**Kick-off: spare servo motor for robot axis 6**

Robot repair workshops need a catalogue replacement for the motor that turns the wrist flange of a heavy industrial robot. It is an AC servo motor with pinion, holding brake and resolver. We plan 3,000 a year.

**Performance**
- 4 N m continuous at 5,250 rpm (2.2 kW), and 14 N m for up to 3 s.
- Cogging below 0.04 N m peak to peak.
- With its supply off, the motor holds at least 6 N m.
- 20,000 running hours at rated load.
- No fan, still air at 40 °C, any mounting attitude. The hall is dusty, with some splashing, and the gearbox side is wet with oil.

**Fixed by the robot**
- Gearbox bore 95 H7, sealed by a G90 O-ring, with four M8 screws on a 150 mm circle.
- The first gear needs a pinion of module 1.5, 16 straight teeth, 20° and a profile shift of one third of a module. Its teeth are 12 mm long and its tip stands 97 mm ahead of the mounting face.
- The 12 mm harness arrives from the front, parallel to the shaft and 81 mm to one side. The wrist's sealing rim there is 84 x 33 mm, about 125 mm behind the mounting face. Connectors need an opening of at least 40 x 20 mm.
- Controller supplies: 565 V DC link with 16 A peak, 24 V for the brake, and 7 V at 10 kHz for a two-pole resolver. It also reads a winding-temperature signal.

**Size and service**
- At most 310 mm long with pinion, 180 mm wide with cable entry, and 145 mm high. At most 10.5 kg.
- A fitter must reach the connectors and set the resolver's angle from the rear, with the motor on the robot.

**Our shop**
We wind and machine motors. The winding machine's needle is 2.5 mm across. The assembly cell presses only vertically, and no fitter will adjust a prop for each motor.

# The design

**What the wrist asks of the motor**

The pinion's pitch diameter is 1.5 × 16 = 24 mm. Peak torque puts 14 / 0.012 = 1,167 N on a tooth, or 1,242 N along the line of action. The teeth's middle lies 91 mm ahead of the mounting face, so overhang governs the front end. Rated torque gives 355 N, which governs bearing life.

**1. Order along the shaft: pinion, seal, bearing, motor, brake, bearing, resolver**

The brake sits ahead of the rear bearing, and its yoke is recessed around that bearing's hub. They share 10 mm of length. The connectors stand beside the resolver. Behind it, a plug of 20 mm and 36 mm for its mate would make the motor 280 + 56 = 336 mm long, over the 310 mm limit. The side box brings the harness straight into the connector room.

**2. Twelve wound teeth and ten magnet poles**

A distributed winding is the alternative. Its crossing end turns need roughly 25 mm at each end, against 11 mm for one coil per tooth including the insulator. That would use nearly all the spare length, and our needle suits single teeth better. The slot mouth is 3.2 mm and 3 mm stays free between coils, so the 2.5 mm needle passes.

- The stack is 120 sheets of 0.35 mm M270-35A, 42 mm long. Five pole pairs at 87.5 rev/s give 438 Hz, which calls for thin sheet.
- The rotor is 69 mm over its glass band in a 70 mm bore, leaving 0.5 mm of air.
- At 0.96 N m/A, rated torque takes 4.2 A. The voltage induced between lines is 0.96 × 550 / √3 = 305 V, below the 400 V that a 565 V link can give.
- Twelve slots and ten poles cog 60 times a turn. Two magnet rows stand 3° apart, half a cog, so their cogging opposes. One rotor sheet serves both rows, because half the stack is turned over.

**3. The stator is held by shrinkage, with a pin in reserve**

A key alone would leave a gap for the heat to cross. Instead the 118.2 mm core goes into a 118 mm H7 bore with the frame at 180 °C. The tolerance bands leave 0.13 to 0.27 mm of interference. The frame is extruded 6063-T6, because its outside is the same along all 104 mm. A casting would need draft over that length.

The loosest fit lets go at about 120 °C, and a slack core could turn. A 3 mm dowel therefore passes through the frame's side into a notch 2.5 mm deep in the core's rim. At peak torque it takes 14 / 0.058 = 241 N, or 34 MPa in shear. The notch lies behind a tooth, where the iron is deepest.

**4. A separate pinion, clamped against a shoulder**

Pinion and shaft in one piece would push 28 mm tooth tips through a seal lip made for a 28 mm track. A separate pinion also lets each part have its own steel: case-hardened 16MnCr5 for the teeth, 42CrMo4 for the shaft.

The pinion is pressed onto a keyed 19 mm nose and drawn up by an M8 screw of class 10.9. At peak, the shoulder sees 1,242 N × 68.5 mm = 85 N m of bending. The screw's 25 kN keeps the joint shut to about 130 N m. Peak load needs 16 kN of it, so a third is left for scatter. With friction of 0.15 at a mean radius of 11.7 mm, the shoulder carries 44 N m of torque, so the key is a reserve.

**5. One fixed bearing and one floating**

A 6206 in the flange is fixed both ways; a 6203 floats at the rear against a 70 N wave washer. Their centres are 126 mm apart and the tooth load hangs 96 mm ahead of the front one. At rated load:

- front: 355 × 222 / 126 = 625 N. With a 19.5 kN rating, fatigue life is about 96,000 h.
- rear: 355 × 96 / 126 = 270 N. With a 9.5 kN rating, it lasts longer still.

An O-ring around the rear bearing stops its outer ring from creeping.

**6. A brake that closes when power fails**

Six springs of 65 N press the armature on a lined disc. With friction of 0.3, two faces and a mean radius of 34 mm, it holds 0.3 × 2 × 390 × 0.034 = 8 N m. A 24 V, 15 W coil opens a 0.2 mm gap. Ground sleeves set that gap, so nobody shims it. A channel in the brake's rim lets the stator's finished plugs pass.

**7. Keeping oil, dust and splashes apart**

A fluororubber lip seal faces the gearbox; its track runs at π × 0.028 × 87.5 = 7.7 m/s. The pilot carries the G90 ring, squeezed from 3.1 to 2.5 mm. Both frame joints have O-rings, and sealing compound closes the hole of the stator's pin. Steel stops hold the 1 mm cover gasket at 0.8 mm. A slit rubber bushing keeps brake dust from the resolver and goes around leads that already have plugs.

**8. Connections and feedback behind one cover**

Stator, brake and resolver each arrive tested with their own plugs, four in all. Each plug has 36 mm before it for its mate. Three clamps hold the resolver; loosened, they let it turn for alignment. Three thermistors, one per phase, report at 130 °C.

**Making, at 3,000 a year**

- Front flange and rear housing: A356, gravity die-cast. The 16 mm plate and thick lugs are unsuited to pressure die casting. Fits get 1 mm of machining stock.
- Rear cover: thin A380, pressure die-cast and faced.
- Frame: extruded, sawn, then bored in one chucking so its three seats share an axis. One side is drilled and reamed for the stator's pin.
- Sheets: stamped from varnished strip and bonded.
- Shaft: turned, hardened at nose root and seal track, ground. Pinion: turned, hobbed, case-hardened, ground.
- Brake: S235 yoke turned and milled; S235 plates laser-cut and ground flat.
- Insulators, slot wedges and resolver cap: moulded PBT-GF30, with draft.
- Bought: bearings, seals, magnets, resolver, linings, plugs, thermistors and fasteners.

**Assembly**

1. Bond the stator core, add insulators and liners, wind, slide in wedges, fit thermistors and plugs. Clock it by a slot mouth and shrink it into the frame. Once cold, lay the frame on its side and press the pin, with sealing compound, down to the notch's floor.
2. Press plates and rotor core onto the shaft; glue magnets, band and balance.
3. Fit bearing and retainer to the warmed flange, then rotor, circlip and seal. Press on the pinion with the shaft's rear end on the table, and screw it.
4. Lower the frame over the rotor and screw it to the flange. Fit the brake hub.
5. Put wave washer, O-ring and bearing in the rear housing; dowel and screw the brake over them.
6. Lay the housing in the nest with a tube anvil under the bearing's inner ring. Release the brake, lower the front end and press on the pinion's tip. The force, estimated at 3 to 6 kN, passes through no balls and needs no adjustable prop.
7. Screw the housing down; fit bushing, resolver, cap, plugs, harness clip and earth. Close the cover.

For service, six M4 screws free the cover from the rear. Plugs and resolver clamps are then in reach, with the resolver's cap still on. One clamp lies close behind the harness clip, so the harness is loosened there first.

**Check against the brief**

| Target | Verdict |
|---|---|
| 4 N m at 5,250 rpm, 40 °C, no fan | Induced voltage met, 305 of 400 V; drop under load and heat balance to be worked out, heating then tested, at 4.2 A / 0.636 mm² = 6.6 A/mm² |
| 14 N m for 3 s | Pinion joint met by calculation; 0.96 × 16 = 15.4 N m less saturation, which needs calculating; torque at 16 A, heating and the hot stator's grip in the frame to be tested |
| Cogging below 0.04 N m | Estimated below 0.02; to be tested |
| Hold 6 N m | 8 N m calculated; friction to be tested |
| 20,000 h | Bearing fatigue met; tooth fatigue still to be calculated; grease and seal to be tested |
| Any attitude, dust, splash, oil | To be tested |
| Gearbox, gear and harness faces | Met: 95 h7 pilot, four 9 mm holes on 150 mm, opening about 45 x 23 mm. The box's 84 x 33 mm face and 4.5 mm gasket reach 129 − 4.5 = 124.5 mm; the buyer must give the rim's exact station, which sets the squeeze. The pinion's 28 mm tip diameter runs to 12 mm from its tip, as far as the teeth; ending at 10 mm, it would leave their last 2 mm up to 0.5 mm low |
| Controller supplies and temperature signal | Supply ratings match; type of temperature sensor to be asked of the buyer; brake release at 24 V to be tested |
| 310 x 180 x 145 mm | Met: 280 x 163 x 130 |
| 10.5 kg | Met: 9.1 kg |
| Service from the rear | Met, with the harness clip loosened to reach one resolver clamp |
| 2.5 mm needle, vertical pressing | Met: 3 mm free between coils; fixed anvil, no prop |

**Trade-offs and what they leave open**

- The loosest stator fit has no interference left when frame and core both reach about 120 °C. The tightest strains the frame by 0.27 / 118, about 160 MPa on average, and its thin walls may yield slightly, first beside the pin's hole. Both ends stay open: the core's rim needs a band narrower than 0.105 mm, and the stress at the hole a calculation, before testing. The thermistors report only at 130 °C, so without the pin a slack stator could turn and tear its live leads.
- The front bearing's fits take 0.025 mm of its 0.023 to 0.041 mm play, so the tightest bearing starts cold with none. Both fits' tolerances must still be added, and the seat eased if they preload it.
- At mid-tolerance, spigot play lets the pinion stand an estimated 0.04 mm off the pilot's axis. We must ask whether the robot's gear allows that.
- The brake has no wear adjustment. It is for holding, with few emergency stops. How many the linings last is not yet calculated, nor the expected number known.

design.py (build123d, millimetres) builds the pieces and their assembly, and ends with product, the parts list, where each made piece names the folder of its shop programs. Its other words: bodies: what moves as one, the first standing still; joins: how the copies of a body hold; joints: a tree, each at 0 in the pose drawn; after: joints that move first; stops: copies that meet at the end of a range; springs: their two ends; cables: drawn only; order: each copy with the way it comes from, and how far; show: about six seconds of the product at work; beside: lies by the product; part_of: the larger machine; in_place: wound, tied or threaded where it sits; yearly: how many are made in a year; spec: the ratings, loads, sizes and flows of such a product; drives: what moves each axis; tolerances: datums, sizes and fits that matter, by piece. Part 1 of 3:

FILE: design.py
"""AC servo motor with pinion, brake and resolver for axis 6 of a heavy industrial robot: 4 N m, 2.2 kW.

Each piece has the shaft's axis as its z. A station is a distance along the shaft from the
mounting face, positive toward the cover. In the pieces' frame the side box lies toward -x.
"""

import functools
import math

from build123d import *


# ---- Body
HALF = 65  # half the square of flange and frame, and the height of the axis
FLAT = 42  # half the width of each flat side
WAIST_R = 64.5  # the round between the flats
EDGE_R = 4
SCREW_AT = (-37, 59)  # housing screws, one on each side, turning like a pinwheel
COVER_SCREW_AT = (35, 58)
BOX_SCREW_AT = (-86, 29)  # two more hold the cover down at the outer corners of the box
GROOVE_WALL = 28  # the grooves that give a key room behind these screws
GROOVE_FLOOR = 53.5
DRAFT = 1
CORE_DRAFT = 2.5
ROOM_DRAFT = 2
STOCK = 1  # on gravity-cast faces that are machined
COVER_STOCK = 0.5
LEAD_IN = 0.5
CLEAR = {4: 4.5, 6: 6.6, 8: 9}  # clearance holes
TAP_DRILL = {4: 3.3, 6: 5, 8: 6.8}

# ---- Front flange
FLANGE_T = 16
FLANGE_CORNER_R = 19
MOUNT_PCD = 150  # four M8 screws into the wrist
MOUNT_HOLE = 9
MOUNT_CHAMFER = 0.75
NOTCH_W = 12
NOTCH_DEPTH = 10
PILOT_D = 95  # h7 in the gearbox's bore
PILOT_L = 15
PILOT_CHAMFER = (0.6, 2)  # across, along
PILOT_GROOVE_D = 90  # JIS B 2401 G90
PILOT_GROOVE_W = 4.15
PILOT_GROOVE_AT = -10
PILOT_RING_D = 89.4
PILOT_CORD = 3.1
RECESS_D = 78
RECESS_AT = -9
BOSS_D = 59
BOSS_AT = -19.5
SEAL = (28, 52, 7)  # DIN 3760: shaft, bore, width
SEAL_SEAT = -8.5
FRONT_BEARING = (30, 62, 16)  # 6206
FRONT_BEARING_AT = -3
FRONT_BEARING_END = FRONT_BEARING_AT + FRONT_BEARING[2]
# P7 grips the ring to about 85 C, and the flange is warmed to take it. Cold, both fits take 0.025 of the C4 bearing's 0.023 to 0.041 of play
FRONT_SEAT_D = FRONT_BEARING[1] - 0.04
RETAINER_NIP = 0.2  # the ring stands proud of the casting, so the retainer springs and clamps it with 2.5 kN
RETAINER_FACE = FRONT_BEARING_END - RETAINER_NIP
FRONT_SHOULDER_D = 54
FRONT_WEB_D = 44
FRONT_HUB_D = 72
POCKET_FLOOR = 5
RIB_T = 4
SCREW_BOSS_D = 10
RETAINER_D = 91
RETAINER_T = 3
RETAINER_PCD = 80
RETAINER_TAP = (9, 11.5)  # thread and hole depth

# ---- Spigots of the frame
SPIGOT_L = 6
TURNED_PLAY = 0.04
MILLED_PLAY = 0.12
SPIGOT_WALL = 3.5
SPIGOT_CORD = 1.5
SPIGOT_GROOVE = (2, 1.15)  # wide, deep
FRONT_SPIGOT_D = 116
REAR_SPIGOT_D = 120
FRONT_SPIGOT_PLAY = 0.01  # the shrunk-in stator opens this seat of the frame a little
REAR_SPIGOT_PLAY = 0.04  # and closes this one
REAR_SPIGOT_BAND = (-0.04, 0)

# ---- Frame
FRAME_L = 104
FRAME_END = FLANGE_T + FRAME_L
FRAME_TAP = (15, 18.5)
FRAME_LEAD_IN = (0.7, 1.5)  # for the O-rings: across, along

# ---- Rear housing, from the frame's end
HOUSING_L = 39
LUG_T = 9
BOX_LUG_T = 12.5  # under the screw beside the box
BOX_OUT = 98
BOX_KNEE = 76
BOX_END = 32  # half the width of its outer side
BOX_EDGE_R = 3.5
BOX_GROOVE_OUT = 65.5
WALL = 4
ROOM_R = 58
ROOM_CORNER_R = 3
WINDOW = (23.5, 46)
WINDOW_AT = -81
BOX_FLOOR = 15
WEB_FRONT = 14  # the wall that carries brake and rear bearing
WEB_BACK = 19
REAR_HUB_D = 48
REAR_HUB_AT = 4
REAR_WEB_D = 28
PASSAGE = (34, 54.5, 20)  # for the plugs and leads of stator and brake: radii and half angle
BUSHING_TIGHT = 0.15
BUSHING_RIM = (1, 1.5)  # wide, thick
BUSHING_SLIT = 1  # each lead is pushed in sideways through one
DECK = 25.4  # top of the bosses round the resolver
DECK_RELIEF = (73, 0.3)  # across, deep; it leaves the resolver's flange proud under the clamps
DECK_RING_D = 65
COVER_TAP = (10, 12.5)
COVER_BOSS_D = 13
BOSS_CORE = (7.5, 18)
BOX_BOSS_D = 9
EARTH_AT = (38.5, 28)
EARTH_TURN = 125
CLIP_AT = (-47, -13)  # the screw of the clip that grips the robot's harness

# ---- Rear cover
GASKET_T = 1
GASKET_GAP = 0.8
GASKET_STOP_D = 6.8  # steel rings in the gasket, on which the cover seats
COVER_AT = FRAME_END + HOUSING_L + GASKET_GAP
COVER_L = 23.5
COVER_LUG_T = 7.5
COVER_DRAFT = 1.5
COVER_T = 3.5
COVER_EDGE_R = 2.5
COVER_SHOULDER_R = 11
CROWN_FLAT_R = 60  # the back is flat to here and falls away over the box
CROWN_R = 160
COVER_SINK = (8, 4.2)  # counterbores

# ---- Pinion, from its tip
PINION_AT = -97
PINION_L = 74.5
SHANK_D = 27
MODULE = 1.5
TEETH = 16
SHIFT = 1 / 3
PRESSURE_ANGLE = 20
TIP_D = MODULE * (TEETH + 2 + 2 * SHIFT)
ROOT_D = TIP_D - 4.5 * MODULE
TIP_L = 12
TIP_CHAMFER = 1.2
TOOTH_L = 12
RUN_OUT_R = 24.5  # the hob's radius
CROSS_HOLE = 8
CROSS_HOLE_AT = 50
CROSS_HOLE_SINK = 9.5
PINION_SINK = (13.5, 10)
PINION_BORE_L = 27
PINION_MOUTH = 0.8  # the chamfer that clears the shaft's undercut

# ---- Stator
SHEET_T = 0.35
SHEETS = 120
STACK = SHEETS * SHEET_T
STACK_AT = 34
STACK_END = STACK_AT + STACK
STATOR_D = 118
STATOR_SHRINK = 0.2  # the frame goes on at 180 C, and grips to 120 C at the loose end of both bands
STATOR_BAND = (-0.035, 0.07)  # on the punched rim
STATOR_BORE = 70
SLOTS = 12
TOOTH_W = 9.5
SLOT_TOP = 37.2  # along the slot's middle, from the axis
SLOT_BOTTOM = 52.5
SLOT_MOUTH = 3.2
SLOT_R = 0.5
PEG_PCD = 109
PEG = (3, 3)
PEG_HOLE = 3.4
STATOR_PIN = (3, 8)  # ISO 8734; it keeps the core from turning if heat takes the frame's grip
STATOR_PIN_AT = 44
STATOR_PIN_BORE = STATOR_PIN[0] - 0.025  # in the frame
STATOR_NOTCH = (56.5, 3.6)  # in the core's rim, behind a tooth: floor from the axis, wide
LINER_T = 0.25
WEDGE = (8.8, 1)  # wide, thick; it laps both lips of the liner, which gives over 4 mm of creepage
SEPARATOR_T = 1.6  # the wedge's web between the two coils of a slot, at its root
SEPARATOR_PLAY = 0.15  # to the slot's bottom
SEPARATOR_OUT = 4  # past the insulators, between the end turns
INSULATOR_T = 4  # also the creepage round the liner's ends
INSULATOR_D = 115
INSULATOR_H = 11.5
INSULATOR_FENCE = (107, 110)
FENCE_GAP = 10  # at each slot, where the links pass out
INSULATOR_POST = (36.5, 14)  # out from the axis, wide
COIL_SPAN = (39, 50.5)
NEEDLE_WAY = 3  # between two coils, for a winding needle of 2.5
THERMISTOR = (3, 2, 8)
THERMISTOR_ANGLES = (-30, -60, -120)  # on one coil of each phase
WIRE_D = 1
LINK_D = 1.6  # the winding's wire in a glass sleeve
LEAD_D = 2
THIN_LEAD_D = 1.4
LEAD_R = 52.5  # where the leads pass the brake
PHASE_ANGLES = (0, 6, 12)
THERMISTOR_LEAD_ANGLES = (-7, -12)
THIN_LEAD_PITCH = 1.6
STATOR_LEAD_FROM = 45

# ---- Rotor
CORE_D = 62
CORE_BORE = 32
CORE_BAND = (-0.04, 0.03)  # on the punched bore
CORE_HOLE = 6
CORE_HOLE_PCD = 46
POLES = 10
POLE_RIB = (2, 1)
MAGNET_T = 3
MAGNET_ROWS = 2
SKEW = 360 / math.lcm(SLOTS, POLES) / MAGNET_ROWS  # the rows stand half a cog apart, so that their cogging cancels
GLUE_LINE = 0.03
BAND_T = 0.5
BALANCE_D = 67
BALANCE_T = 3

# ---- Brake
BRAKE_D = 99
BRAKE_PCD = 88
BRAKE_GAP = 0.2
YOKE_L = 22
YOKE_AT = FRAME_END + WEB_FRONT - YOKE_L
YOKE_BORE = 41
YOKE_RECESS_AT = 11
YOKE_GROOVE = (57, 77, 17)  # inside, outside, depth
YOKE_TAP = (9, 11.5)
DOWEL = (4, 10)  # ISO 8734; it clocks the yoke on the housing
DOWEL_ANGLE = 120
DOWEL_OUT = 4
DOWEL_PLAY = 0.2  # in the housing
DOWEL_BORE = DOWEL[0] - 0.025  # in the yoke
DOWEL_SINK = 4.6
DOWEL_HOLE = (7, 8)  # reamed and drilled depth
CHANNEL = (41.5, 20, 4.5)  # along the brake's rim, for the stator's plugs: floor from the axis, wide, corners
LEAD_HOLE = 4
BRAKE_LEADS_R = 36
BRAKE_COIL_PLAY = 0.4
POTTING = (0.5, 2)  # from and to, under the pole faces; the resin also runs round the coil
SPRINGS = 6
SPRING = {"wire": 1.1, "outer": 7, "active_coils": 8, "free_length": 22.4}  # 65 N each
SPRING_POCKET = (7.5, 15)
ARMATURE_T = 4.8
ARMATURE_BORE = 43
ARMATURE_AT = YOKE_AT - BRAKE_GAP - ARMATURE_T
GUIDE_PLAY = 0.4
DISC_D = 78
DISC_T = 2.8
LINING_T = 1.5
LINING_BORE = 58
BOND_LINE = 0.05
LINED_T = DISC_T + 2 * (BOND_LINE + LINING_T)  # ground to 0.02 after bonding; with ground sleeves and armature the air gap is 0.16 to 0.24
LINED_AT = ARMATURE_AT - LINED_T
DISC_AT = LINED_AT + LINING_T + BOND_LINE
COUNTERPLATE_T = 3.8
COUNTERPLATE_BORE = 56
COUNTERPLATE_AT = LINED_AT - COUNTERPLATE_T
SLEEVE_D = 8
SLEEVE_L = YOKE_AT - COUNTERPLATE_AT - COUNTERPLATE_T
HUB_AT = 94
HUB_L = 26  # its square finds the disc before the rear bearing meets its seat
HUB_COLLAR = 6
HUB_NOSE_D = 29.5  # a cone from here leads the square into the disc
HUB_D = 39
HUB_FLATS = 32
HUB_BORE = 22
HUB_PLAY = 0.15
DISC_CORNER_R = 3
SHIELD = (23.5, 47.6, 0.5)

# ---- Rear bearing, resolver and plugs
REAR_BEARING = (17, 40, 12)  # 6203
REAR_BEARING_AT = 125
REAR_BEARING_END = REAR_BEARING_AT + REAR_BEARING[2]
CREEP_RING_D = 39.5  # an O-ring in the bore lets the outer ring float but not turn
WAVE_WASHER = (33.2, 39.6, 0.5, 1.9)  # inside, outside, sheet, working height; 3.2 when free
RESOLVER_AT = 143
RESOLVER_D = 52
RESOLVER_L = 20
RESOLVER_FLANGE = (56, 2.4)
RESOLVER_ROTOR = (12, 30, 18)
RESOLVER_ROTOR_AT = RESOLVER_AT + RESOLVER_L - RESOLVER_ROTOR[2]
CLAMP_PCD = 67
CLAMP = (13, 12, 3)  # long, wide, thick; a strap from the resolver's flange to its boss, tightened to 0.6 N m
CAP_T = 1.5
CAP_SKIRT = 5
CAP_FIT = 0.4  # play round the resolver, filled with silicone adhesive
CAP_CONE = (46, 24)  # inside, at the resolver and at the top
CAP_PLAY = 0.5  # under the cover, which keeps it on
BRACKET_T = 2
BRACKET_W = 19
BRACKET_FOOT = 24
BRACKET_H = 32
BRACKET_HOLES = (-8, -18)  # from the upright
BRACKET_X = 7  # leaves 36 before each plug for its mate
BRACKET_Y = 40
PLUG_W = 11
PLUG_L = (7, 13)  # before and behind the collar's face
LARGE_PLUG = (11, 23)  # high, and its middle above the deck
SMALL_PLUG = (6, 11)
PLUG_PLAY = 0.3
HARNESS_CLIP = {"d": 12, "wide": 10, "t": 1.2, "hole": 4.4, "to_hole": 14, "to_end": 19}
CLIP_LEG_GAP = 0.2

# ---- Shaft, by stations
NOSE_D = 19
NOSE_L = 21  # it ends at the pinion's cross hole
NOSE_SCREW = 8  # class 10.9 at 35 N m: its 25 kN keep the shoulder shut to 130 N m of bending, against 85 at peak torque
NOSE_TAP = (14, 17)
NOSE_CENTRE_D = 9
UNDERCUT_R = 1  # at the nose's root
SHOULDER_AT = PINION_AT + PINION_L
SHAFT_START = SHOULDER_AT - NOSE_L
SHAFT_END = 176
TRACK_END = -7
COLLAR_D = 37
COLLAR_END = STACK_AT - BALANCE_T
CORE_SEAT_END = STACK_END + BALANCE_T + 1
NECK_D = 28
LEAD_ON_D = 16.8  # centres the rear end on its way to the bearing's seat
THREAD_D = 10
THREAD_PITCH = 1
THREAD_AT = 162.5
THREAD_RELIEF = (2, 8.6)  # wide, diameter
RELIEF = (1.1, 0.3)  # at ground shoulders: wide, deep
PRESS = 0.015
CORE_PRESS = 0.06
BEARING_FIT = 0.01
SLIP = 0.02
PINION_KEY = (6, 14, 2.5, 1.6)  # DIN 6885: side, length, depth in shaft and in hub
PINION_KEY_H = 4  # the low form, for the pinion's thin wall
PINION_KEY_AT = SHAFT_START + 8.5
HUB_KEY = (6, 20, 3.5, 2.8)
HUB_KEY_AT = HUB_AT + HUB_L / 2
RESOLVER_KEY = (4, 10, 2.5, 1.8)
RESOLVER_KEY_AT = RESOLVER_ROTOR_AT + RESOLVER_ROTOR[2] / 2
FRONT_CLIP = {"t": 1.5, "slot": 1.6, "groove": 28.6, "lug": 5, "back": 3.5, "gap": 4.2}  # DIN 471, 30 x 1.5
HUB_CLIP = {"t": 1.2, "slot": 1.3, "groove": 21, "lug": 4.2, "back": 2.8, "gap": 3.6}  # DIN 471, 22 x 1.2

# ---- Loose gasket and labels
FRAME_GASKET_T = 4.5
FRAME_GASKET_RIM = (5.5, 8.5)  # along the long sides, at the ends
FRAME_GASKET_GROOVE = (1.1, 1)
FRAME_GASKET_AT = (-76, -99.5)
LABEL_T = 0.15
RATING_LABEL = (29, 43)
RATING_LABEL_AT = (3, 78)
WARNING_LABEL_W = 25
WARNING_LABEL_AT = 7

SPRING_WASHER = {4: (7, 1.2), 6: (9.9, 1.6)}  # DIN 7980: outside, section
PLAIN_WASHER = (4.3, 9, 0.8)  # ISO 7089, M4
CAP_HEAD = {4: (7, 3), 6: (10, 5), 8: (13, 6)}  # ISO 4762: head, key
LOCK_NUT = (16, 8.4, 11.4)  # ISO 10511: across flats, hexagon, overall
BASE = (Align.CENTER, Align.CENTER, Align.MIN)
TOP = (Align.CENTER, Align.CENTER, Align.MAX)


def tan(degrees):
    return math.tan(math.radians(degrees))


def polar(r, degrees):
    return r * math.cos(math.radians(degrees)), r * math.sin(math.radians(degrees))


def circle_of(d, count, start=0):
    return [polar(d / 2, start + 360 * k / count) for k in range(count)]


def pinwheel(x, y):
    return [(x, y), (-y, x), (-x, -y), (y, -x)]


HOUSING_SCREWS = pinwheel(*SCREW_AT)
BOX_SCREW = HOUSING_SCREWS[1]
LUG_SCREWS = pinwheel(*COVER_SCREW_AT)
CORNER_SCREWS = [(BOX_SCREW_AT[0], side * BOX_SCREW_AT[1]) for side in (1, -1)]
COVER_SCREWS = LUG_SCREWS + CORNER_SCREWS
MOUNT_HOLES = circle_of(MOUNT_PCD, 4, 45)
RETAINER_SCREWS = circle_of(RETAINER_PCD, 4, 45)
SLEEVE_START = 45
SLEEVES = circle_of(BRAKE_PCD, 3, SLEEVE_START)
DOWEL_AT = polar(BRAKE_PCD / 2, DOWEL_ANGLE)
YOKE_SCREWS = circle_of(BRAKE_PCD, 3, 60)
SPRING_SEATS = circle_of(BRAKE_PCD, SPRINGS, 30)
CLAMP_ANGLES = (60, 180, 300)
CLAMP_SCREWS = [polar(CLAMP_PCD / 2, a) for a in CLAMP_ANGLES]
BRACKET_SCREWS = [(BRACKET_X + x, side * BRACKET_Y) for side in (1, -1) for x in BRACKET_HOLES]
DECK_SCREWS = [*CLAMP_SCREWS, *BRACKET_SCREWS, EARTH_AT, CLIP_AT]
SEAM_INSET = (HOUSING_L - LUG_T) * tan(DRAFT)


# ---- Sketches and features that several pieces share


def half_section(points):
    """A half section (radius, z) to revolve about z."""
    with BuildSketch(Plane.XZ) as half:
        with BuildLine():
            Polyline(*points, close=True)
        make_face()
    return half.sketch


def ring(inside, outside, length):
    with BuildPart() as part:
        with BuildSketch():
            Circle(outside / 2)
            Circle(inside / 2, mode=Mode.SUBTRACT)
        extrude(amount=length)
    return part.part


def drafted(outline, start, end, angle):
    """A prism of that outline at z = start, which narrows by the draft angle toward z = end."""
    way = math.copysign(1, end - start)
    with BuildPart() as prism:
        extrude(Pos(0, 0, start) * outline, amount=abs(end - start), dir=(0, 0, way))
        draft(prism.faces() - prism.faces().filter_by(Plane.XY), Plane((0, 0, start), z_dir=(0, 0, way)), angle)
    return prism.part


def tapped_hole(d, thread, depth):
    """A blind tapped hole that goes down from z = 0."""
    core = TAP_DRILL[d] / 2
    with BuildPart() as hole:
        revolve(half_section([(0, 0), (d / 2, 0), (d / 2, -thread), (core, -thread), (core, -depth), (0, -depth - core * tan(20))]), Axis.Z)
    return hole.part


def body_outline():
    with BuildSketch() as outline:
        Rectangle(2 * HALF, 2 * FLAT)
        Rectangle(2 * FLAT, 2 * HALF)
        Circle(WAIST_R)
        fillet(outline.vertices(), EDGE_R)
    return outline.sketch


def box_corners(root, inset=0):
    """The side box, from x = -root outward."""
    slope = math.degrees(math.atan2(FLAT - BOX_END, BOX_OUT - BOX_KNEE))
    upper = [(-root, FLAT - inset), (-BOX_KNEE + inset * tan(slope / 2), FLAT - inset), (-BOX_OUT + inset, BOX_END - inset * tan(45 - slope / 2))]
    return upper + [(x, -y) for x, y in reversed(upper)]


def rear_outline(inset=0, cover_grooves=False):
    """Housing and cover behind the lugs: the body, the box, and a groove behind each screw."""
    wide = BOX_GROOVE_OUT - GROOVE_FLOOR
    with BuildSketch() as outline:
        Circle(WAIST_R - inset)
        with PolarLocations(0, 4):
            with Locations((inset - GROOVE_WALL, 0)):
                Rectangle(GROOVE_WALL + (GROOVE_WALL if cover_grooves else FLAT) - 2 * inset, HALF - inset, align=Align.MIN)
        Polygon(*box_corners(HALF - WALL, inset), align=None)
        for side in (-1, 1) if cover_grooves else (-1,):
            with PolarLocations(0, 4):
                with Locations((side * (GROOVE_WALL + HALF) / 2, GROOVE_FLOOR + wide / 2)):
                    Rectangle(HALF - GROOVE_WALL + 2 * inset, wide + 2 * inset, mode=Mode.SUBTRACT)
        fillet(outline.vertices(), BOX_EDGE_R)
    return outline.sketch


def room_outline(round_bosses=False):
    """The room for resolver and plugs, with its neck into the box, at the cover's joint."""
    inset = WALL + SEAM_INSET
    with BuildSketch() as outline:
        Circle(ROOM_R - SEAM_INSET)
        Rectangle(2 * (GROOVE_WALL - inset), 2 * (HALF - inset))
        Rectangle(2 * (HALF - inset), 2 * (GROOVE_WALL - inset))
        Rectangle(BOX_KNEE, 2 * (GROOVE_WALL - inset), align=(Align.MAX, Align.CENTER))
        Polygon(*box_corners(BOX_GROOVE_OUT + inset, inset - SEAM_INSET), align=None)
        if round_bosses:  # in the housing it reaches round the bosses of the cover's screws
            across, out = (size - COVER_BOSS_D / 2 for size in COVER_SCREW_AT)
            with PolarLocations(0, 4):
                Rectangle(across, HALF - inset, align=Align.MIN)
                Rectangle(FLAT - inset, out, align=Align.MIN)
            Rectangle(BOX_KNEE, across, align=(Align.MAX, Align.MIN))
            with Locations((-out - COVER_BOSS_D, 0)):
                Rectangle(BOX_KNEE - 1 - out - COVER_BOSS_D, FLAT - WALL, align=(Align.MAX, Align.MIN))
        boss = (BOX_BOSS_D if round_bosses else COVER_BOSS_D) / 2
        with Locations(*[(x + boss - FLAT / 2, y + math.copysign(FLAT / 2 - boss, y)) for x, y in CORNER_SCREWS]):
            Rectangle(FLAT, FLAT, mode=Mode.SUBTRACT)
        fillet(outline.vertices(), ROOM_CORNER_R)
    return outline.sketch


def spigot_profile(d, play, face, way):
    """A spigot with its O-ring groove, from its end to the joint face; way: +1 if it points toward +z."""
    r, (wide, deep) = (d - play) / 2, SPIGOT_GROOVE
    near, far = (SPIGOT_L - wide) / 2, (SPIGOT_L + wide) / 2
    points = [(r - LEAD_IN, SPIGOT_L), (r, SPIGOT_L - LEAD_IN), (r, far), (d / 2 - deep, far), (d / 2 - deep, near), (r, near), (r, 0)]
    return [(x, face + way * z) for x, z in points]


# ---- Front flange

FLANGE_PILOT = [
    (PILOT_D / 2 - PILOT_CHAMFER[0], -PILOT_L), (PILOT_D / 2, PILOT_CHAMFER[1] - PILOT_L),
    (PILOT_D / 2, PILOT_GROOVE_AT), (PILOT_GROOVE_D / 2, PILOT_GROOVE_AT),
    (PILOT_GROOVE_D / 2, PILOT_GROOVE_AT + PILOT_GROOVE_W), (PILOT_D / 2, PILOT_GROOVE_AT + PILOT_GROOVE_W), (PILOT_D / 2, 0),
]
FLANGE_SEAL_BORE = [(SEAL[1] / 2 + LEAD_IN, BOSS_AT), (SEAL[1] / 2, BOSS_AT + 3 * LEAD_IN), (SEAL[1] / 2, SEAL_SEAT)]
FLANGE_BEARING_BORE = [
    (RETAINER_D / 2 + 1, RETAINER_FACE + STOCK), (RETAINER_D / 2 + 1, RETAINER_FACE), (FRONT_SEAT_D / 2 + LEAD_IN, RETAINER_FACE),
    (FRONT_SEAT_D / 2, RETAINER_FACE - LEAD_IN), (FRONT_SEAT_D / 2, FRONT_BEARING_AT),
]
FLANGE_SPIGOT = spigot_profile(FRONT_SPIGOT_D, FRONT_SPIGOT_PLAY, FLANGE_T, 1)
FLANGE_PARTING = FLANGE_T + STOCK


def flange_pockets(outside):
    with BuildSketch() as pockets:
        Circle(outside)
        Circle(FRONT_HUB_D / 2, mode=Mode.SUBTRACT)
        with PolarLocations(FRONT_HUB_D / 2, 8):
            Rectangle(FRONT_HUB_D, RIB_T, mode=Mode.SUBTRACT)
        with Locations(*RETAINER_SCREWS):
            Circle(SCREW_BOSS_D / 2, mode=Mode.SUBTRACT)
        fillet(pockets.vertices(), 2)
    return pockets.sketch


@functools.cache
def flange_casting():
    lean, deck, end = tan(CORE_DRAFT), RETAINER_FACE + STOCK, FLANGE_T + SPIGOT_L
    pilot, spigot, inside = PILOT_D / 2 + STOCK, FRONT_SPIGOT_D / 2 + STOCK, FRONT_SPIGOT_D / 2 - SPIGOT_WALL
    seal, bearing, step = SEAL[1] / 2 - STOCK, FRONT_BEARING[1] / 2 - STOCK, (SEAL_SEAT + FRONT_BEARING_AT) / 2
    with BuildPart() as casting:
        with BuildSketch(Plane.XY.offset(FLANGE_PARTING)):
            RectangleRounded(2 * HALF, 2 * HALF, FLANGE_CORNER_R)
        extrude(amount=-FLANGE_T - 2 * STOCK, taper=DRAFT)
        # pilot, seal boss and spigot
        revolve(half_section([
            (0, BOSS_AT), (BOSS_D / 2, BOSS_AT), (BOSS_D / 2 + 10 * lean, RECESS_AT), (RECESS_D / 2 - 0.3, RECESS_AT), (RECESS_D / 2, -PILOT_L),
            (pilot, -PILOT_L), (pilot + 0.4, 0), (spigot + 0.2, FLANGE_T), (spigot, end), (0, end),
        ]), Axis.Z)
        fillet(casting.edges().filter_by(GeomType.CIRCLE).filter_by_position(Axis.Z, RECESS_AT - 0.1, RECESS_AT + 0.1), 1.5)
        # cored bores for seal and bearing
        revolve(half_section([
            (0, BOSS_AT), (seal, BOSS_AT), (seal - 0.45, SEAL_SEAT - STOCK), (FRONT_WEB_D / 2, SEAL_SEAT - STOCK), (FRONT_WEB_D / 2 + 0.2, step),
            (FRONT_SHOULDER_D / 2 - 0.2, step), (FRONT_SHOULDER_D / 2, FRONT_BEARING_AT + STOCK), (bearing - 0.5, FRONT_BEARING_AT + STOCK),
            (bearing, deck), (inside - 0.4, deck), (inside, end), (0, end),
        ]), Axis.Z, mode=Mode.SUBTRACT)
        # pockets between eight ribs, which dip into the pilot
        with BuildPart(mode=Mode.SUBTRACT):
            add([drafted(pocket, deck, FRONT_BEARING_AT, CORE_DRAFT) for pocket in flange_pockets(inside - 1).faces()])
            dip = PILOT_D / 2 - WALL
            revolve(half_section([(0, FRONT_BEARING_AT), (dip, FRONT_BEARING_AT), (dip + 0.4, POCKET_FLOOR - 1), (dip + 1.4, POCKET_FLOOR), (inside, POCKET_FLOOR), (inside, end), (0, end)]), Axis.Z, mode=Mode.INTERSECT)
        # open notches for the heads of the front screws
        with BuildSketch(Plane.XY.offset(-STOCK)):
            with PolarLocations(0, 4):
                with Locations((SCREW_AT[0], SCREW_AT[1] + NOTCH_W / 2)):
                    SlotCenterToCenter(NOTCH_W, NOTCH_W, rotation=90)
        extrude(amount=NOTCH_DEPTH + STOCK, taper=CORE_DRAFT, mode=Mode.SUBTRACT)
    return casting.part


def make_front_flange():
    far, end = 2 * HALF, FLANGE_T + SPIGOT_L
    with BuildPart() as flange:
        add(flange_casting())
        revolve(half_section([*FLANGE_PILOT, (far, 0), (far, -PILOT_L)]), Axis.Z, mode=Mode.SUBTRACT)
        revolve(half_section([(0, BOSS_AT), *FLANGE_SEAL_BORE, (0, SEAL_SEAT)]), Axis.Z, mode=Mode.SUBTRACT)
        revolve(half_section([(0, RETAINER_FACE + STOCK), *FLANGE_BEARING_BORE, (0, FRONT_BEARING_AT)]), Axis.Z, mode=Mode.SUBTRACT)
        revolve(half_section([*FLANGE_SPIGOT, (far, FLANGE_T), (far, end)]), Axis.Z, mode=Mode.SUBTRACT)
        with Locations(Plane.XY.rotated((180, 0, 0))):
            with Locations(*MOUNT_HOLES):
                CounterSinkHole(MOUNT_HOLE / 2, MOUNT_HOLE / 2 + MOUNT_CHAMFER, FLANGE_T, counter_sink_angle=90)
        with Locations(*HOUSING_SCREWS):
            Cylinder(CLEAR[6] / 2, FLANGE_T, align=BASE, mode=Mode.SUBTRACT)
        with Locations(*[(x, y, RETAINER_FACE) for x, y in RETAINER_SCREWS]):
            add(tapped_hole(4, *RETAINER_TAP), mode=Mode.SUBTRACT)
    return flange.part


def make_bearing_retainer():
    with BuildPart() as retainer:
        with BuildSketch():
            Circle(RETAINER_D / 2)
            Circle(FRONT_SHOULDER_D / 2, mode=Mode.SUBTRACT)
            with Locations(*RETAINER_SCREWS):
                Circle(CLEAR[4] / 2, mode=Mode.SUBTRACT)
        extrude(amount=RETAINER_T)
    return retainer.part


# ---- Frame

FRAME_SHOULDER = STACK_AT - FLANGE_T
FRAME_BORE = [  # from the rear: spigot seat, stator seat with its shoulder, front spigot seat
    (REAR_SPIGOT_D / 2 + FRAME_LEAD_IN[0], FRAME_L), (REAR_SPIGOT_D / 2, FRAME_L - FRAME_LEAD_IN[1]), (REAR_SPIGOT_D / 2, FRAME_L - SPIGOT_L - 1),
    (STATOR_D / 2, FRAME_L - SPIGOT_L - 4), (STATOR_D / 2, FRAME_SHOULDER),
    (FRONT_SPIGOT_D / 2, FRAME_SHOULDER), (FRONT_SPIGOT_D / 2, FRAME_LEAD_IN[1]), (FRONT_SPIGOT_D / 2 + FRAME_LEAD_IN[0], 0),
]


def make_frame():
    with BuildPart() as frame:
        extrude(body_outline(), amount=FRAME_L)
        revolve(half_section([(0, FRAME_L), *FRAME_BORE, (0, 0)]), Axis.Z, mode=Mode.SUBTRACT)
        with Locations(Location((0, 0, 0), (180, 0, 0))):
            with Locations(*[(x, -y) for x, y in HOUSING_SCREWS]):
                add(tapped_hole(6, *FRAME_TAP), mode=Mode.SUBTRACT)
        with Locations(*[(x, y, FRAME_L) for x, y in HOUSING_SCREWS]):
            add(tapped_hole(6, *FRAME_TAP), mode=Mode.SUBTRACT)
        with Locations(Location((0, 0, STATOR_PIN_AT - FLANGE_T), (0, 90, 0))):
            Cylinder(STATOR_PIN_BORE / 2, 2 * HALF, align=BASE, mode=Mode.SUBTRACT)
    return frame.part


# ---- Rear housing

BEARING_FLOOR = REAR_BEARING_END + WAVE_WASHER[3] - FRAME_END
RESOLVER_SEAT = RESOLVER_AT - FRAME_END
CREEP_RING_AT = REAR_BEARING_AT + REAR_BEARING[2] / 2
CREEP_GROOVE = (REAR_BEARING[1] / 2 + SPIGOT_GROOVE[1], CREEP_RING_AT - SPIGOT_GROOVE[0] / 2 - FRAME_END)  # radius, from
HOUSING_SPIGOT = spigot_profile(REAR_SPIGOT_D, REAR_SPIGOT_PLAY, 0, -1)
HOUSING_BRAKE_SEAT = [  # from the bearing's floor outward: its bore, the pilot of the yoke, the yoke's seat
    (REAR_BEARING[1] / 2, BEARING_FLOOR), (REAR_BEARING[1] / 2, REAR_HUB_AT + LEAD_IN), (REAR_BEARING[1] / 2 + LEAD_IN, REAR_HUB_AT),
    ((REAR_HUB_D - MILLED_PLAY) / 2 - LEAD_IN, REAR_HUB_AT), ((REAR_HUB_D - MILLED_PLAY) / 2, REAR_HUB_AT + LEAD_IN),
    ((REAR_HUB_D - MILLED_PLAY) / 2, WEB_FRONT), (BRAKE_D / 2 + 1, WEB_FRONT),
]


def passage_outline(larger=0):
    inner, outer, half = PASSAGE
    with BuildSketch() as passage:
        Circle(outer)
        Circle(inner, mode=Mode.SUBTRACT)
        Polygon((0, 0), polar(2 * outer, -half), polar(2 * outer, half), align=None, mode=Mode.INTERSECT)
        fillet(passage.vertices(), ROOM_CORNER_R)
        if larger:
            offset(amount=larger)
    return passage.sketch


@functools.cache
def housing_casting():
    lean, back, deck = tan(CORE_DRAFT), HOUSING_L + STOCK, DECK + STOCK
    spigot, inside = REAR_SPIGOT_D / 2 + STOCK, REAR_SPIGOT_D / 2 - SPIGOT_WALL
    hub, bearing, seat = REAR_HUB_D / 2 + STOCK, REAR_BEARING[1] / 2 - STOCK, RESOLVER_FLANGE[0] / 2 - STOCK
    with BuildPart() as casting:
        add(drafted(body_outline(), LUG_T, -STOCK, DRAFT))
        add(drafted(rear_outline(), LUG_T, back, DRAFT))
        # the higher lug beside the box
        with BuildSketch(Plane.XY.offset(LUG_T)):
            with Locations((-BOX_KNEE + WALL, -FLAT)):
                Rectangle(BOX_KNEE - WALL - FLAT, FLAT - GROOVE_WALL + WALL, align=Align.MIN)
        extrude(amount=BOX_LUG_T - LUG_T, taper=DRAFT)
        # stock on the gasket's face
        with BuildSketch(Plane.XY.offset(LUG_T)):
            Polygon(*box_corners(HALF + 1, 1), align=None)
        extrude(amount=-STOCK, taper=CORE_DRAFT)
        revolve(half_section([(0, -SPIGOT_L), (spigot, -SPIGOT_L), (spigot + 0.2, 0), (0, 0)]), Axis.Z)
        # the room for resolver and plugs, deeper in the box
        with BuildPart(mode=Mode.SUBTRACT):
            add(drafted(room_outline(round_bosses=True), back, BOX_FLOOR, ROOM_DRAFT))
            with Locations((0, 0, BOX_FLOOR)):
                Cone(ROOM_R + 0.5, ROOM_R + 0.2, WEB_BACK - BOX_FLOOR, align=BASE, mode=Mode.SUBTRACT)
            with Locations((-GROOVE_FLOOR, 0, BOX_FLOOR)):
                Box(2 * HALF, 2 * HALF, WEB_BACK - BOX_FLOOR, align=(Align.MIN, Align.CENTER, Align.MIN), mode=Mode.SUBTRACT)
        # ring and bosses that carry them
        with BuildSketch(Plane.XY.offset(WEB_BACK)) as bosses:
            Circle(DECK_RING_D / 2)
            with Locations(*[polar(CLAMP_PCD / 2 + 1, angle) for angle in CLAMP_ANGLES], EARTH_AT, CLIP_AT):
                Circle(SCREW_BOSS_D / 2)
            with Locations(*[(BRACKET_X + sum(BRACKET_HOLES) / 2, side * BRACKET_Y) for side in (1, -1)]):
                SlotCenterToCenter(BRACKET_HOLES[0] - BRACKET_HOLES[1], SCREW_BOSS_D)
        extrude(amount=deck - WEB_BACK, taper=CORE_DRAFT)
        # the brake's room, the bearing's hub and the resolver's seat
        revolve(half_section([
            (0, -SPIGOT_L), (inside, -SPIGOT_L), (inside - 0.6, WEB_FRONT - STOCK - 1.5), (inside - 2.1, WEB_FRONT - STOCK), (hub + 10 * lean, WEB_FRONT - STOCK),
            (hub, REAR_HUB_AT - STOCK), (bearing, REAR_HUB_AT - STOCK), (bearing - 0.5, BEARING_FLOOR - STOCK), (REAR_WEB_D / 2, BEARING_FLOOR - STOCK),
            (REAR_WEB_D / 2 + 0.3, RESOLVER_SEAT + STOCK), (seat - 0.2, RESOLVER_SEAT + STOCK), (seat, deck), (0, deck),
        ]), Axis.Z, mode=Mode.SUBTRACT)
        add(drafted(passage_outline(), WEB_BACK, WEB_FRONT - 3, CORE_DRAFT), mode=Mode.SUBTRACT)
        # cores under the bosses of the cover's screws
        with BuildSketch(Plane.XY.offset(-STOCK)):
            with Locations(*LUG_SCREWS):
                Circle(BOSS_CORE[0] / 2)
        extrude(amount=BOSS_CORE[1], taper=CORE_DRAFT, mode=Mode.SUBTRACT)
        # the cable window
        with BuildSketch(Plane.XY.offset(BOX_FLOOR)):
            with Locations((WINDOW_AT, 0)):
                RectangleRounded(*WINDOW, 1.5)
        extrude(amount=LUG_T - STOCK - BOX_FLOOR, taper=CORE_DRAFT, mode=Mode.SUBTRACT)
    return casting.part


def make_rear_housing():
    far = 2 * HALF
    with BuildPart() as housing:
        add(housing_casting())
        revolve(half_section([*HOUSING_SPIGOT, (far, 0), (far, -SPIGOT_L)]), Axis.Z, mode=Mode.SUBTRACT)
        revolve(half_section([(0, BEARING_FLOOR), *HOUSING_BRAKE_SEAT, (BRAKE_D / 2 + 1, 0), (0, 0)]), Axis.Z, mode=Mode.SUBTRACT)
        with Locations((0, 0, CREEP_GROOVE[1])):
            Cylinder(CREEP_GROOVE[0], SPIGOT_GROOVE[0], align=BASE, mode=Mode.SUBTRACT)
        with Locations((*DOWEL_AT, WEB_FRONT)):
            Cylinder((DOWEL[0] + DOWEL_PLAY) / 2, WEB_BACK - WEB_FRONT, align=BASE, mode=Mode.SUBTRACT)
        with Locations((-HALF, 0, LUG_T)):
            Box(HALF, 2 * HALF, 2 * STOCK, align=(Align.MAX, Align.CENTER, Align.MAX), mode=Mode.SUBTRACT)
        with Locations((0, 0, HOUSING_L)):
            Box(2 * far, 2 * far, 2 * STOCK, align=BASE, mode=Mode.SUBTRACT)
        with Locations((0, 0, DECK)):
            Cylinder(ROOM_R - WALL, 2 * STOCK, align=BASE, mode=Mode.SUBTRACT)
            Cylinder(DECK_RELIEF[0] / 2, DECK_RELIEF[1], align=TOP, mode=Mode.SUBTRACT)
        with Locations((0, 0, RESOLVER_SEAT)):
            Cylinder(RESOLVER_FLANGE[0] / 2, DECK - RESOLVER_SEAT, align=BASE, mode=Mode.SUBTRACT)
        with Locations(*HOUSING_SCREWS):
            Cylinder(CLEAR[6] / 2, BOX_LUG_T, align=BASE, mode=Mode.SUBTRACT)
        with Locations(*[(x, y, WEB_FRONT) for x, y in YOKE_SCREWS]):
            Cylinder(CLEAR[4] / 2, WEB_BACK - WEB_FRONT, align=BASE, mode=Mode.SUBTRACT)
        with Locations(*[(x, y, WEB_FRONT - STOCK) for x, y in DECK_SCREWS]):
            Cylinder(2, DECK - WEB_FRONT + STOCK, align=BASE, mode=Mode.SUBTRACT)  # M4
        with Locations(*[(x, y, HOUSING_L) for x, y in COVER_SCREWS]):
            add(tapped_hole(4, *COVER_TAP), mode=Mode.SUBTRACT)
    return housing.part


PHASE_LEADS = [polar(LEAD_R, angle) for angle in PHASE_ANGLES]
BRAKE_LEADS = [(BRAKE_LEADS_R, side * THIN_LEAD_PITCH / 2) for side in (1, -1)]
THERMISTOR_LEADS = [polar(LEAD_R, angle) for angle in THERMISTOR_LEAD_ANGLES]


def make_lead_bushing():
    """It closes the passage against brake dust. It is slit to each hole, so it goes round leads that already have their plugs."""
    web = WEB_BACK - WEB_FRONT
    thick = web + BUSHING_RIM[1]
    with BuildPart() as bushing:
        add(drafted(passage_outline(BUSHING_TIGHT), web, 0, CORE_DRAFT))
        add(drafted(passage_outline(BUSHING_RIM[0]), thick, web, CORE_DRAFT))
        with BuildSketch():
            for angles, d in ((PHASE_ANGLES, LEAD_D), (THERMISTOR_LEAD_ANGLES, THIN_LEAD_D)):
                with Locations(*[Location(polar(LEAD_R, angle), angle) for angle in angles]):
                    Circle(d / 2)
                    Rectangle(web, BUSHING_SLIT, align=(Align.MIN, Align.CENTER))
            with Locations((BRAKE_LEADS_R, 0)):
                SlotCenterToCenter(THIN_LEAD_PITCH, THIN_LEAD_D, rotation=90)
                Rectangle(web, BUSHING_SLIT, align=(Align.MAX, Align.CENTER))
        extrude(amount=thick, mode=Mode.SUBTRACT)
    return bushing.part


# ---- Rear cover


def cover_crown(wall=0):
    """What bounds the cover's back: flat in the middle, falling over the box."""
    top, reach = COVER_L - wall, BOX_OUT + 12
    fall = CROWN_R - math.sqrt(CROWN_R**2 - (reach - CROWN_FLAT_R) ** 2)
    with BuildPart() as crown:
        with BuildSketch(Plane.XZ):
            with BuildLine():
                Polyline((reach, top - fall), (reach, -WALL), (0, -WALL), (0, top), (CROWN_FLAT_R, top))
                TangentArc((CROWN_FLAT_R, top), (reach, top - fall), tangent=(1, 0))
            make_face()
        revolve(axis=Axis.Z)
    return crown.part


def shoulder_side(wall=0):
    """Half the height of the cover where its shoulder begins."""
    return HALF - SEAM_INSET - (COVER_L - COVER_SHOULDER_R) * tan(COVER_DRAFT) - wall


def cover_shoulders(wall=0):
    """What the round shoulders take off the three flats."""
    r, side = COVER_SHOULDER_R - wall, shoulder_side(wall) + 0.1
    with BuildPart() as shoulders:
        with BuildSketch(Plane.YZ):
            with Locations((side - r, COVER_L - COVER_SHOULDER_R)):
                Rectangle(2 * r, 2 * r, align=Align.MIN)
                with Locations((0, 0.1)):
                    Circle(r, mode=Mode.SUBTRACT)
        one = extrude(amount=FLAT, both=True)
        add([one.rotate(Axis.Z, angle) for angle in (180, 270)])
    return shoulders.part


@functools.cache
def cover_skin():
    inset = SEAM_INSET - COVER_STOCK * tan(COVER_DRAFT)
    with BuildPart() as skin:
        add(drafted(rear_outline(inset, cover_grooves=True), -COVER_STOCK, COVER_L + COVER_STOCK, COVER_DRAFT))
        add(cover_crown(), mode=Mode.INTERSECT)
        back = [f for f in skin.faces() if f.bounding_box().min.Z > COVER_LUG_T]
        rim = [e for f in back for e in f.edges() if sum(e in g.edges() for g in back) == 1]
        fillet(rim, COVER_EDGE_R)
        add(cover_shoulders(), mode=Mode.SUBTRACT)
        add(drafted(rear_outline(inset), -COVER_STOCK, COVER_LUG_T, COVER_DRAFT))
        with BuildSketch(Plane.XY.offset(COVER_LUG_T)):
            with Locations(*LUG_SCREWS):
                Circle(COVER_SINK[0] / 2)
        extrude(amount=-COVER_SINK[1], taper=CORE_DRAFT, mode=Mode.SUBTRACT)
        # wells for the screws in the box's corners
        seat, well = COVER_LUG_T - COVER_SINK[1], COVER_SINK[0] / 2 - COVER_SINK[1] * tan(CORE_DRAFT)
        with Locations(*[(x, y, seat) for x, y in CORNER_SCREWS]):
            Cone(well, well + (COVER_L - seat) * tan(CORE_DRAFT), COVER_L - seat, align=BASE, mode=Mode.SUBTRACT)
    return skin.part


@functools.cache
def cover_room():
    with BuildPart() as room:
        add(drafted(room_outline(), -COVER_STOCK, COVER_L, CORE_DRAFT))
        add(cover_crown(COVER_T), mode=Mode.INTERSECT)
        back = [f for f in room.faces() if f.bounding_box().min.Z > COVER_LUG_T]
        fillet([e for f in back for e in f.edges() if sum(e in g.edges() for g in back) == 1], 1)
        add(cover_shoulders(WALL), mode=Mode.SUBTRACT)
    return room.part


def make_rear_cover():
    with BuildPart() as cover:
        add(cover_skin())
        add(cover_room(), mode=Mode.SUBTRACT)
        split(bisect_by=Plane.XY)
        with Locations(*COVER_SCREWS):
            Cylinder(CLEAR[4] / 2, COVER_LUG_T, align=BASE, mode=Mode.SUBTRACT)
    return cover.part


def make_cover_gasket():
    with BuildPart() as gasket:
        with BuildSketch():
            add(rear_outline(SEAM_INSET))
            add(room_outline(), mode=Mode.SUBTRACT)
            with Locations(*COVER_SCREWS):
                Circle(GASKET_STOP_D / 2 - 0.1, mode=Mode.SUBTRACT)
        extrude(amount=GASKET_T)
    return gasket.part


def make_gasket_stop():
    return ring(CLEAR[4], GASKET_STOP_D, GASKET_GAP)


def make_window_gasket():
    """The ribbed frame that seals the box to the wrist; it has the outline of the box's face."""
    side, end = FRAME_GASKET_RIM
    wide, deep = FRAME_GASKET_GROOVE
    middle = (HALF + BOX_OUT) / 2

    def outline(share):
        """A line on the rim, from its outside (0) to its inside (1)."""
        (_, half), (knee, _), (out, short) = box_corners(HALF)[:3]
        upper = [(-HALF - side * share, half - end * share), (knee, half - end * share), (out + side * share, short - side * share)]
        return [(x + middle, y) for x, y in upper + [(x, -y) for x, y in reversed(upper)]]

    with BuildPart() as gasket:
        with BuildSketch() as rim:
            Polygon(*outline(0), align=None)
            Polygon(*outline(1), align=None, mode=Mode.SUBTRACT)
            fillet(rim.vertices(), 1.5)
        extrude(amount=FRAME_GASKET_T)
        with BuildSketch(Plane.XY.offset(FRAME_GASKET_T)):
            for centre in (0.3, 0.7):
                Polygon(*outline(centre - wide / side / 2), align=None)
                Polygon(*outline(centre + wide / side / 2), align=None, mode=Mode.SUBTRACT)
            with Locations((0, 0), (0, FLAT - end), (0, end - FLAT)):
                Rectangle(2 * HALF, 1, mode=Mode.SUBTRACT)  # cross ribs
        extrude(amount=-deep, mode=Mode.SUBTRACT)
    return gasket.part


# ---- Pinion

PINION_OUTSIDE = [
    (TIP_D / 2 - TIP_CHAMFER, 0), (TIP_D / 2, TIP_CHAMFER), (TIP_D / 2, TIP_L), (SHANK_D / 2, TIP_L + 1),
    (SHANK_D / 2, PINION_L - LEAD_IN), (SHANK_D / 2 - LEAD_IN, PINION_L),
]
PINION_INSIDE = [
    (NOSE_D / 2 + PINION_MOUTH, PINION_L), (NOSE_D / 2, PINION_L - PINION_MOUTH), (NOSE_D / 2, PINION_L - PINION_BORE_L), (CLEAR[NOSE_SCREW] / 2, PINION_L - PINION_BORE_L),
    (CLEAR[NOSE_SCREW] / 2, PINION_SINK[1]), (PINION_SINK[0] / 2, PINION_SINK[1]), (PINION_SINK[0] / 2, LEAD_IN), (PINION_SINK[0] / 2 + LEAD_IN, 0),
]


def tooth_gap():
    """One gap between involute teeth, about +x."""
    angle = math.radians(PRESSURE_ANGLE)
    base, root, top = MODULE * TEETH / 2 * math.cos(angle), ROOT_D / 2, TIP_D / 2 + 0.3

    def flank(r, side):
        roll = math.acos(base / r)
        half = (math.pi / 2 - 2 * SHIFT * math.tan(angle)) / TEETH - (math.tan(angle) - angle) + (math.tan(roll) - roll)
        return r * math.cos(half), side * r * math.sin(half)

    with BuildSketch() as gap:
        with BuildLine():
            for side in (1, -1):
                ThreePointArc((root, side * 0.3), (root + 0.2, side * 0.64), flank(base + 0.05, side))
                ThreePointArc(flank(base + 0.05, side), flank((base + top) / 2, side), flank(top, side))
            Line((root, 0.3), (root, -0.3))
            Line(flank(top, 1), flank(top, -1))
        make_face()
    return gap.sketch


def hob_path():
    """One gap, and the run-out that the hob leaves in the shank where it stops."""
    with BuildPart() as path:
        gap = extrude(tooth_gap(), amount=TOOTH_L, dir=(0, 0, 1))
        revolve(gap.faces().sort_by(Axis.Z)[-1], Axis((ROOT_D / 2 + RUN_OUT_R, 0, TOOTH_L), (0, 1, 0)), 35)
    return path.part

def make_pinion():
    side, _, _, deep = PINION_KEY
    with BuildPart() as pinion:
        revolve(half_section(PINION_OUTSIDE + PINION_INSIDE), Axis.Z)
        with PolarLocations(0, TEETH):
            add(hob_path(), mode=Mode.SUBTRACT)
        with Locations(*[Plane((way * SHANK_D / 2, 0, CROSS_HOLE_AT), z_dir=(way, 0, 0)) for way in (1, -1)]):
            CounterSinkHole(CROSS_HOLE / 2, CROSS_HOLE_SINK / 2, SHANK_D / 2, counter_sink_angle=90)
        with Locations((0, 0, CROSS_HOLE_AT)):
            Box(NOSE_D / 2 + deep, side, PINION_L, align=(Align.MIN, Align.CENTER, Align.MIN), mode=Mode.SUBTRACT)  # keyway
    return pinion.part


# ---- Shaft

SHAFT_STEPS = [  # diameter, from, to
    (NOSE_D + PRESS, SHAFT_START, SHOULDER_AT),
    (SEAL[0], SHOULDER_AT, TRACK_END),
    (FRONT_BEARING[0] + BEARING_FIT, TRACK_END, FRONT_BEARING_END),
    (COLLAR_D, FRONT_BEARING_END, COLLAR_END),
    (CORE_BORE + CORE_PRESS, COLLAR_END, CORE_SEAT_END),
    (NECK_D, CORE_SEAT_END, HUB_AT),
    (HUB_BORE - SLIP, HUB_AT, REAR_BEARING_AT),
    (REAR_BEARING[0] + BEARING_FIT, REAR_BEARING_AT, REAR_BEARING_END),
    (LEAD_ON_D, REAR_BEARING_END, RESOLVER_ROTOR_AT),
    (RESOLVER_ROTOR[0] - SLIP, RESOLVER_ROTOR_AT, THREAD_AT),
    (THREAD_D, THREAD_AT, SHAFT_END),
]
SHAFT_GROOVES = [  # diameter, from, wide: reliefs at the ground shoulders, circlip grooves, thread relief
    *[(d - 2 * RELIEF[1], end - RELIEF[0], RELIEF[0]) for d, _, end in SHAFT_STEPS[1:3]],
    *[(d - 2 * RELIEF[1], start, RELIEF[0]) for d, start, _ in (SHAFT_STEPS[k] for k in (4, 6, 7, 9))],
    (FRONT_CLIP["groove"], FRONT_BEARING_AT - FRONT_CLIP["slot"], FRONT_CLIP["slot"]),
    (HUB_CLIP["groove"], HUB_AT + HUB_L, HUB_CLIP["slot"]),
    (THREAD_RELIEF[1], THREAD_AT, THREAD_RELIEF[0]),
]
UNDERCUT_AT = (NOSE_D / 2 - RELIEF[1] + UNDERCUT_R, SHOULDER_AT - UNDERCUT_R)  # its centre: radius, station
SHAFT_KEYWAYS = [(PINION_KEY, PINION_KEY_AT, NOSE_D / 2), (HUB_KEY, HUB_KEY_AT, HUB_BORE / 2), (RESOLVER_KEY, RESOLVER_KEY_AT, RESOLVER_ROTOR[0] / 2)]


def shaft_profile(steps):
    """Each step has a lead-in at the end that faces away from the collar."""
    points = []
    for (d, start, end), (following, _, _) in zip(steps, [*steps[1:], (0, 0, 0)]):
        lead = 0.8 if d == THREAD_D else LEAD_IN
        if start <= FRONT_BEARING_END:
            points += [(d / 2 - lead, start), (d / 2, start + lead)]
        elif points[-1] != (d / 2, start):
            points += [(d / 2, start)]
        points += [(d / 2, end - lead), (max(d / 2 - lead, following / 2), end)] if end >= COLLAR_END else [(d / 2, end)]
    # metal in the nose's corner, from which the undercut is turned
    root = points[2][0]
    return [*points[:2], (root, SHOULDER_AT - UNDERCUT_R), (UNDERCUT_AT[0], SHOULDER_AT), *points[3:]]


def make_shaft():
    with BuildPart() as shaft:
        revolve(half_section([(0, SHAFT_START), *shaft_profile(SHAFT_STEPS), (0, SHAFT_END)]), Axis.Z)
        with Locations((0, 0, UNDERCUT_AT[1])):
            Torus(UNDERCUT_AT[0], UNDERCUT_R, mode=Mode.SUBTRACT)
        for d, start, wide in SHAFT_GROOVES:
            with Locations((0, 0, start)):
                add(ring(d, COLLAR_D, wide), mode=Mode.SUBTRACT)
        for (side, length, deep, _), station, r in SHAFT_KEYWAYS:
            with BuildSketch(Plane((r - deep, 0, station), x_dir=(0, 0, 1), z_dir=(1, 0, 0))):
                SlotOverall(length, side)
            extrude(amount=side, mode=Mode.SUBTRACT)
        with Locations(Location((0, 0, SHAFT_START), (180, 0, 0))):
            add(tapped_hole(NOSE_SCREW, *NOSE_TAP), mode=Mode.SUBTRACT)
        with Locations((0, 0, SHAFT_START)):
            Cone(NOSE_CENTRE_D / 2, 0, NOSE_CENTRE_D / 2 / tan(30), align=BASE, mode=Mode.SUBTRACT)  # for the grinder's centre
    return shaft.part


# ---- Stator and rotor

PEGS = circle_of(PEG_PCD, 3, 60)
SLOT_ANGLE = 180 / SLOTS
SLOT_L = STACK + 2 * INSULATOR_T


def slot_side(x):
    """Half the width of a slot that lies about +x."""
    return x * tan(SLOT_ANGLE) - TOOTH_W / 2 / polar(1, SLOT_ANGLE)[0]


def both_sides(lower):
    return [*lower, *[(x, -y) for x, y in reversed(lower)]]


def slot_outline(bore):
    mouth = [(x, -SLOT_MOUTH / 2) for x in (bore / 2 - 2, SLOT_TOP)]
    with BuildSketch() as slot:
        Polygon(*both_sides([*mouth, *[(x, -slot_side(x)) for x in (SLOT_TOP, SLOT_BOTTOM)]]), align=None)
        fillet(slot.vertices(), SLOT_R)
    return slot.sketch


def slotted_ring(outside, bore):
    slot = slot_outline(bore)
    with BuildSketch() as sheet:
        Circle(outside / 2)
        Circle(bore / 2, mode=Mode.SUBTRACT)
        with PolarLocations(0, SLOTS, SLOT_ANGLE):
            add(slot, mode=Mode.SUBTRACT)
    return sheet.sketch


def make_stator_lamination():
    with BuildPart() as lamination:
        with BuildSketch():
            add(slotted_ring(STATOR_D + STATOR_SHRINK, STATOR_BORE))
            with Locations(*PEGS):
                Circle(PEG_HOLE / 2, mode=Mode.SUBTRACT)  # for the insulators' pegs
            with Locations((STATOR_NOTCH[0], 0)):
                RectangleRounded(2 * STATOR_NOTCH[1], STATOR_NOTCH[1], SLOT_R, align=(Align.MIN, Align.CENTER), mode=Mode.SUBTRACT)  # for the frame's pin
        extrude(amount=SHEET_T)
    return lamination.part


def make_end_insulator():
    bore = STATOR_BORE + 0.6
    with BuildPart() as insulator:
        extrude(slotted_ring(INSULATOR_D, bore), amount=INSULATOR_T)
        # a fence outside the coils, behind which their links lie, and a post on each tooth inside them
        with BuildSketch(Plane.XY.offset(INSULATOR_T)):
            Circle(INSULATOR_FENCE[1] / 2)
            Circle(INSULATOR_FENCE[0] / 2, mode=Mode.SUBTRACT)
            with PolarLocations(INSULATOR_FENCE[0] / 2, SLOTS, SLOT_ANGLE):
                Rectangle(FENCE_GAP, FENCE_GAP, mode=Mode.SUBTRACT)
        extrude(amount=INSULATOR_H - INSULATOR_T, taper=DRAFT)
        with BuildSketch(Plane.XY.offset(INSULATOR_T)):
            with PolarLocations(INSULATOR_POST[0], SLOTS):
                Rectangle(WALL, INSULATOR_POST[1], align=(Align.MAX, Align.CENTER))
            Circle(bore / 2, mode=Mode.SUBTRACT)
        extrude(amount=INSULATOR_H - INSULATOR_T, taper=DRAFT)
        with BuildSketch():
            with Locations(*PEGS):
                Circle(PEG[0] / 2)
        extrude(amount=-PEG[1], taper=CORE_DRAFT)
    return insulator.part


def liner_path():
    """The outside of a liner, from edge to edge; its lips lie under the tooth tips, up to the slot's mouth."""
    return both_sides([(SLOT_TOP, -SLOT_MOUTH / 2), *[(x, -slot_side(x)) for x in (SLOT_TOP, SLOT_BOTTOM)]])


def make_slot_liner():
    with BuildPart() as liner:
        with BuildSketch():
            with BuildLine():
                FilletPolyline(*liner_path(), radius=SLOT_R + LINER_T)
                offset(amount=LINER_T, side=Side.LEFT)
            make_face()
        extrude(amount=SLOT_L, dir=(0, 0, 1))
    return liner.part


WEDGE_L = SLOT_L + 2 * SEPARATOR_OUT
WEDGE_H = SLOT_BOTTOM - SLOT_TOP - 2 * LINER_T - SEPARATOR_PLAY


def make_slot_wedge():
    """A tee that slides in after winding: its foot shuts the liner, and its web parts the two coils in the needle's way."""
    with BuildPart() as wedge:
        with BuildSketch():
            RectangleRounded(WEDGE_L, WEDGE[0], 2)
        extrude(amount=WEDGE[1])
        with BuildSketch(Plane.XY.offset(WEDGE[1])):
            RectangleRounded(WEDGE_L - 1, SEPARATOR_T, 0.6)
        extrude(amount=WEDGE_H - WEDGE[1], taper=DRAFT)
    return wedge.part


def coil_build(along):
    """How thick the winding lies on the tooth at that distance from the axis."""
    return along * tan(SLOT_ANGLE) - NEEDLE_WAY / 2 / polar(1, SLOT_ANGLE)[0] - TOOTH_W / 2 - LINER_T


def make_coil():
    wide, long = TOOTH_W + 2 * LINER_T, SLOT_L
    with BuildPart() as coil:
        for along in COIL_SPAN:
            with BuildSketch(Plane.YZ.offset(along)):
                build = coil_build(along)
                RectangleRounded(wide + 2 * build, long + 2 * build, build)
        loft(ruled=True)
        Box(STATOR_D, wide, long, mode=Mode.SUBTRACT)
    return coil.part


def make_thermistor():
    with BuildPart() as bead:
        with BuildSketch():
            RectangleRounded(THERMISTOR[2], THERMISTOR[0], 1)
        extrude(amount=THERMISTOR[1])
    return bead.part


def rotor_outline():
    wide, high = POLE_RIB
    with BuildSketch() as outline:
        Circle(CORE_D / 2)
        with PolarLocations(CORE_D / 2, POLES, 180 / POLES):
            Rectangle(2 * high, wide)  # ribs that space the magnets
    return outline.sketch


def make_rotor_lamination():
    """Its holes lie half the skew off the poles: the second half of the stack is turned over onto the same pins."""
    with BuildPart() as lamination:
        with BuildSketch():
            add(rotor_outline())
            Circle(CORE_BORE / 2, mode=Mode.SUBTRACT)
            with PolarLocations(CORE_HOLE_PCD / 2, POLES, SKEW / 2):
                Circle(CORE_HOLE / 2, mode=Mode.SUBTRACT)
        extrude(amount=SHEET_T)
    return lamination.part
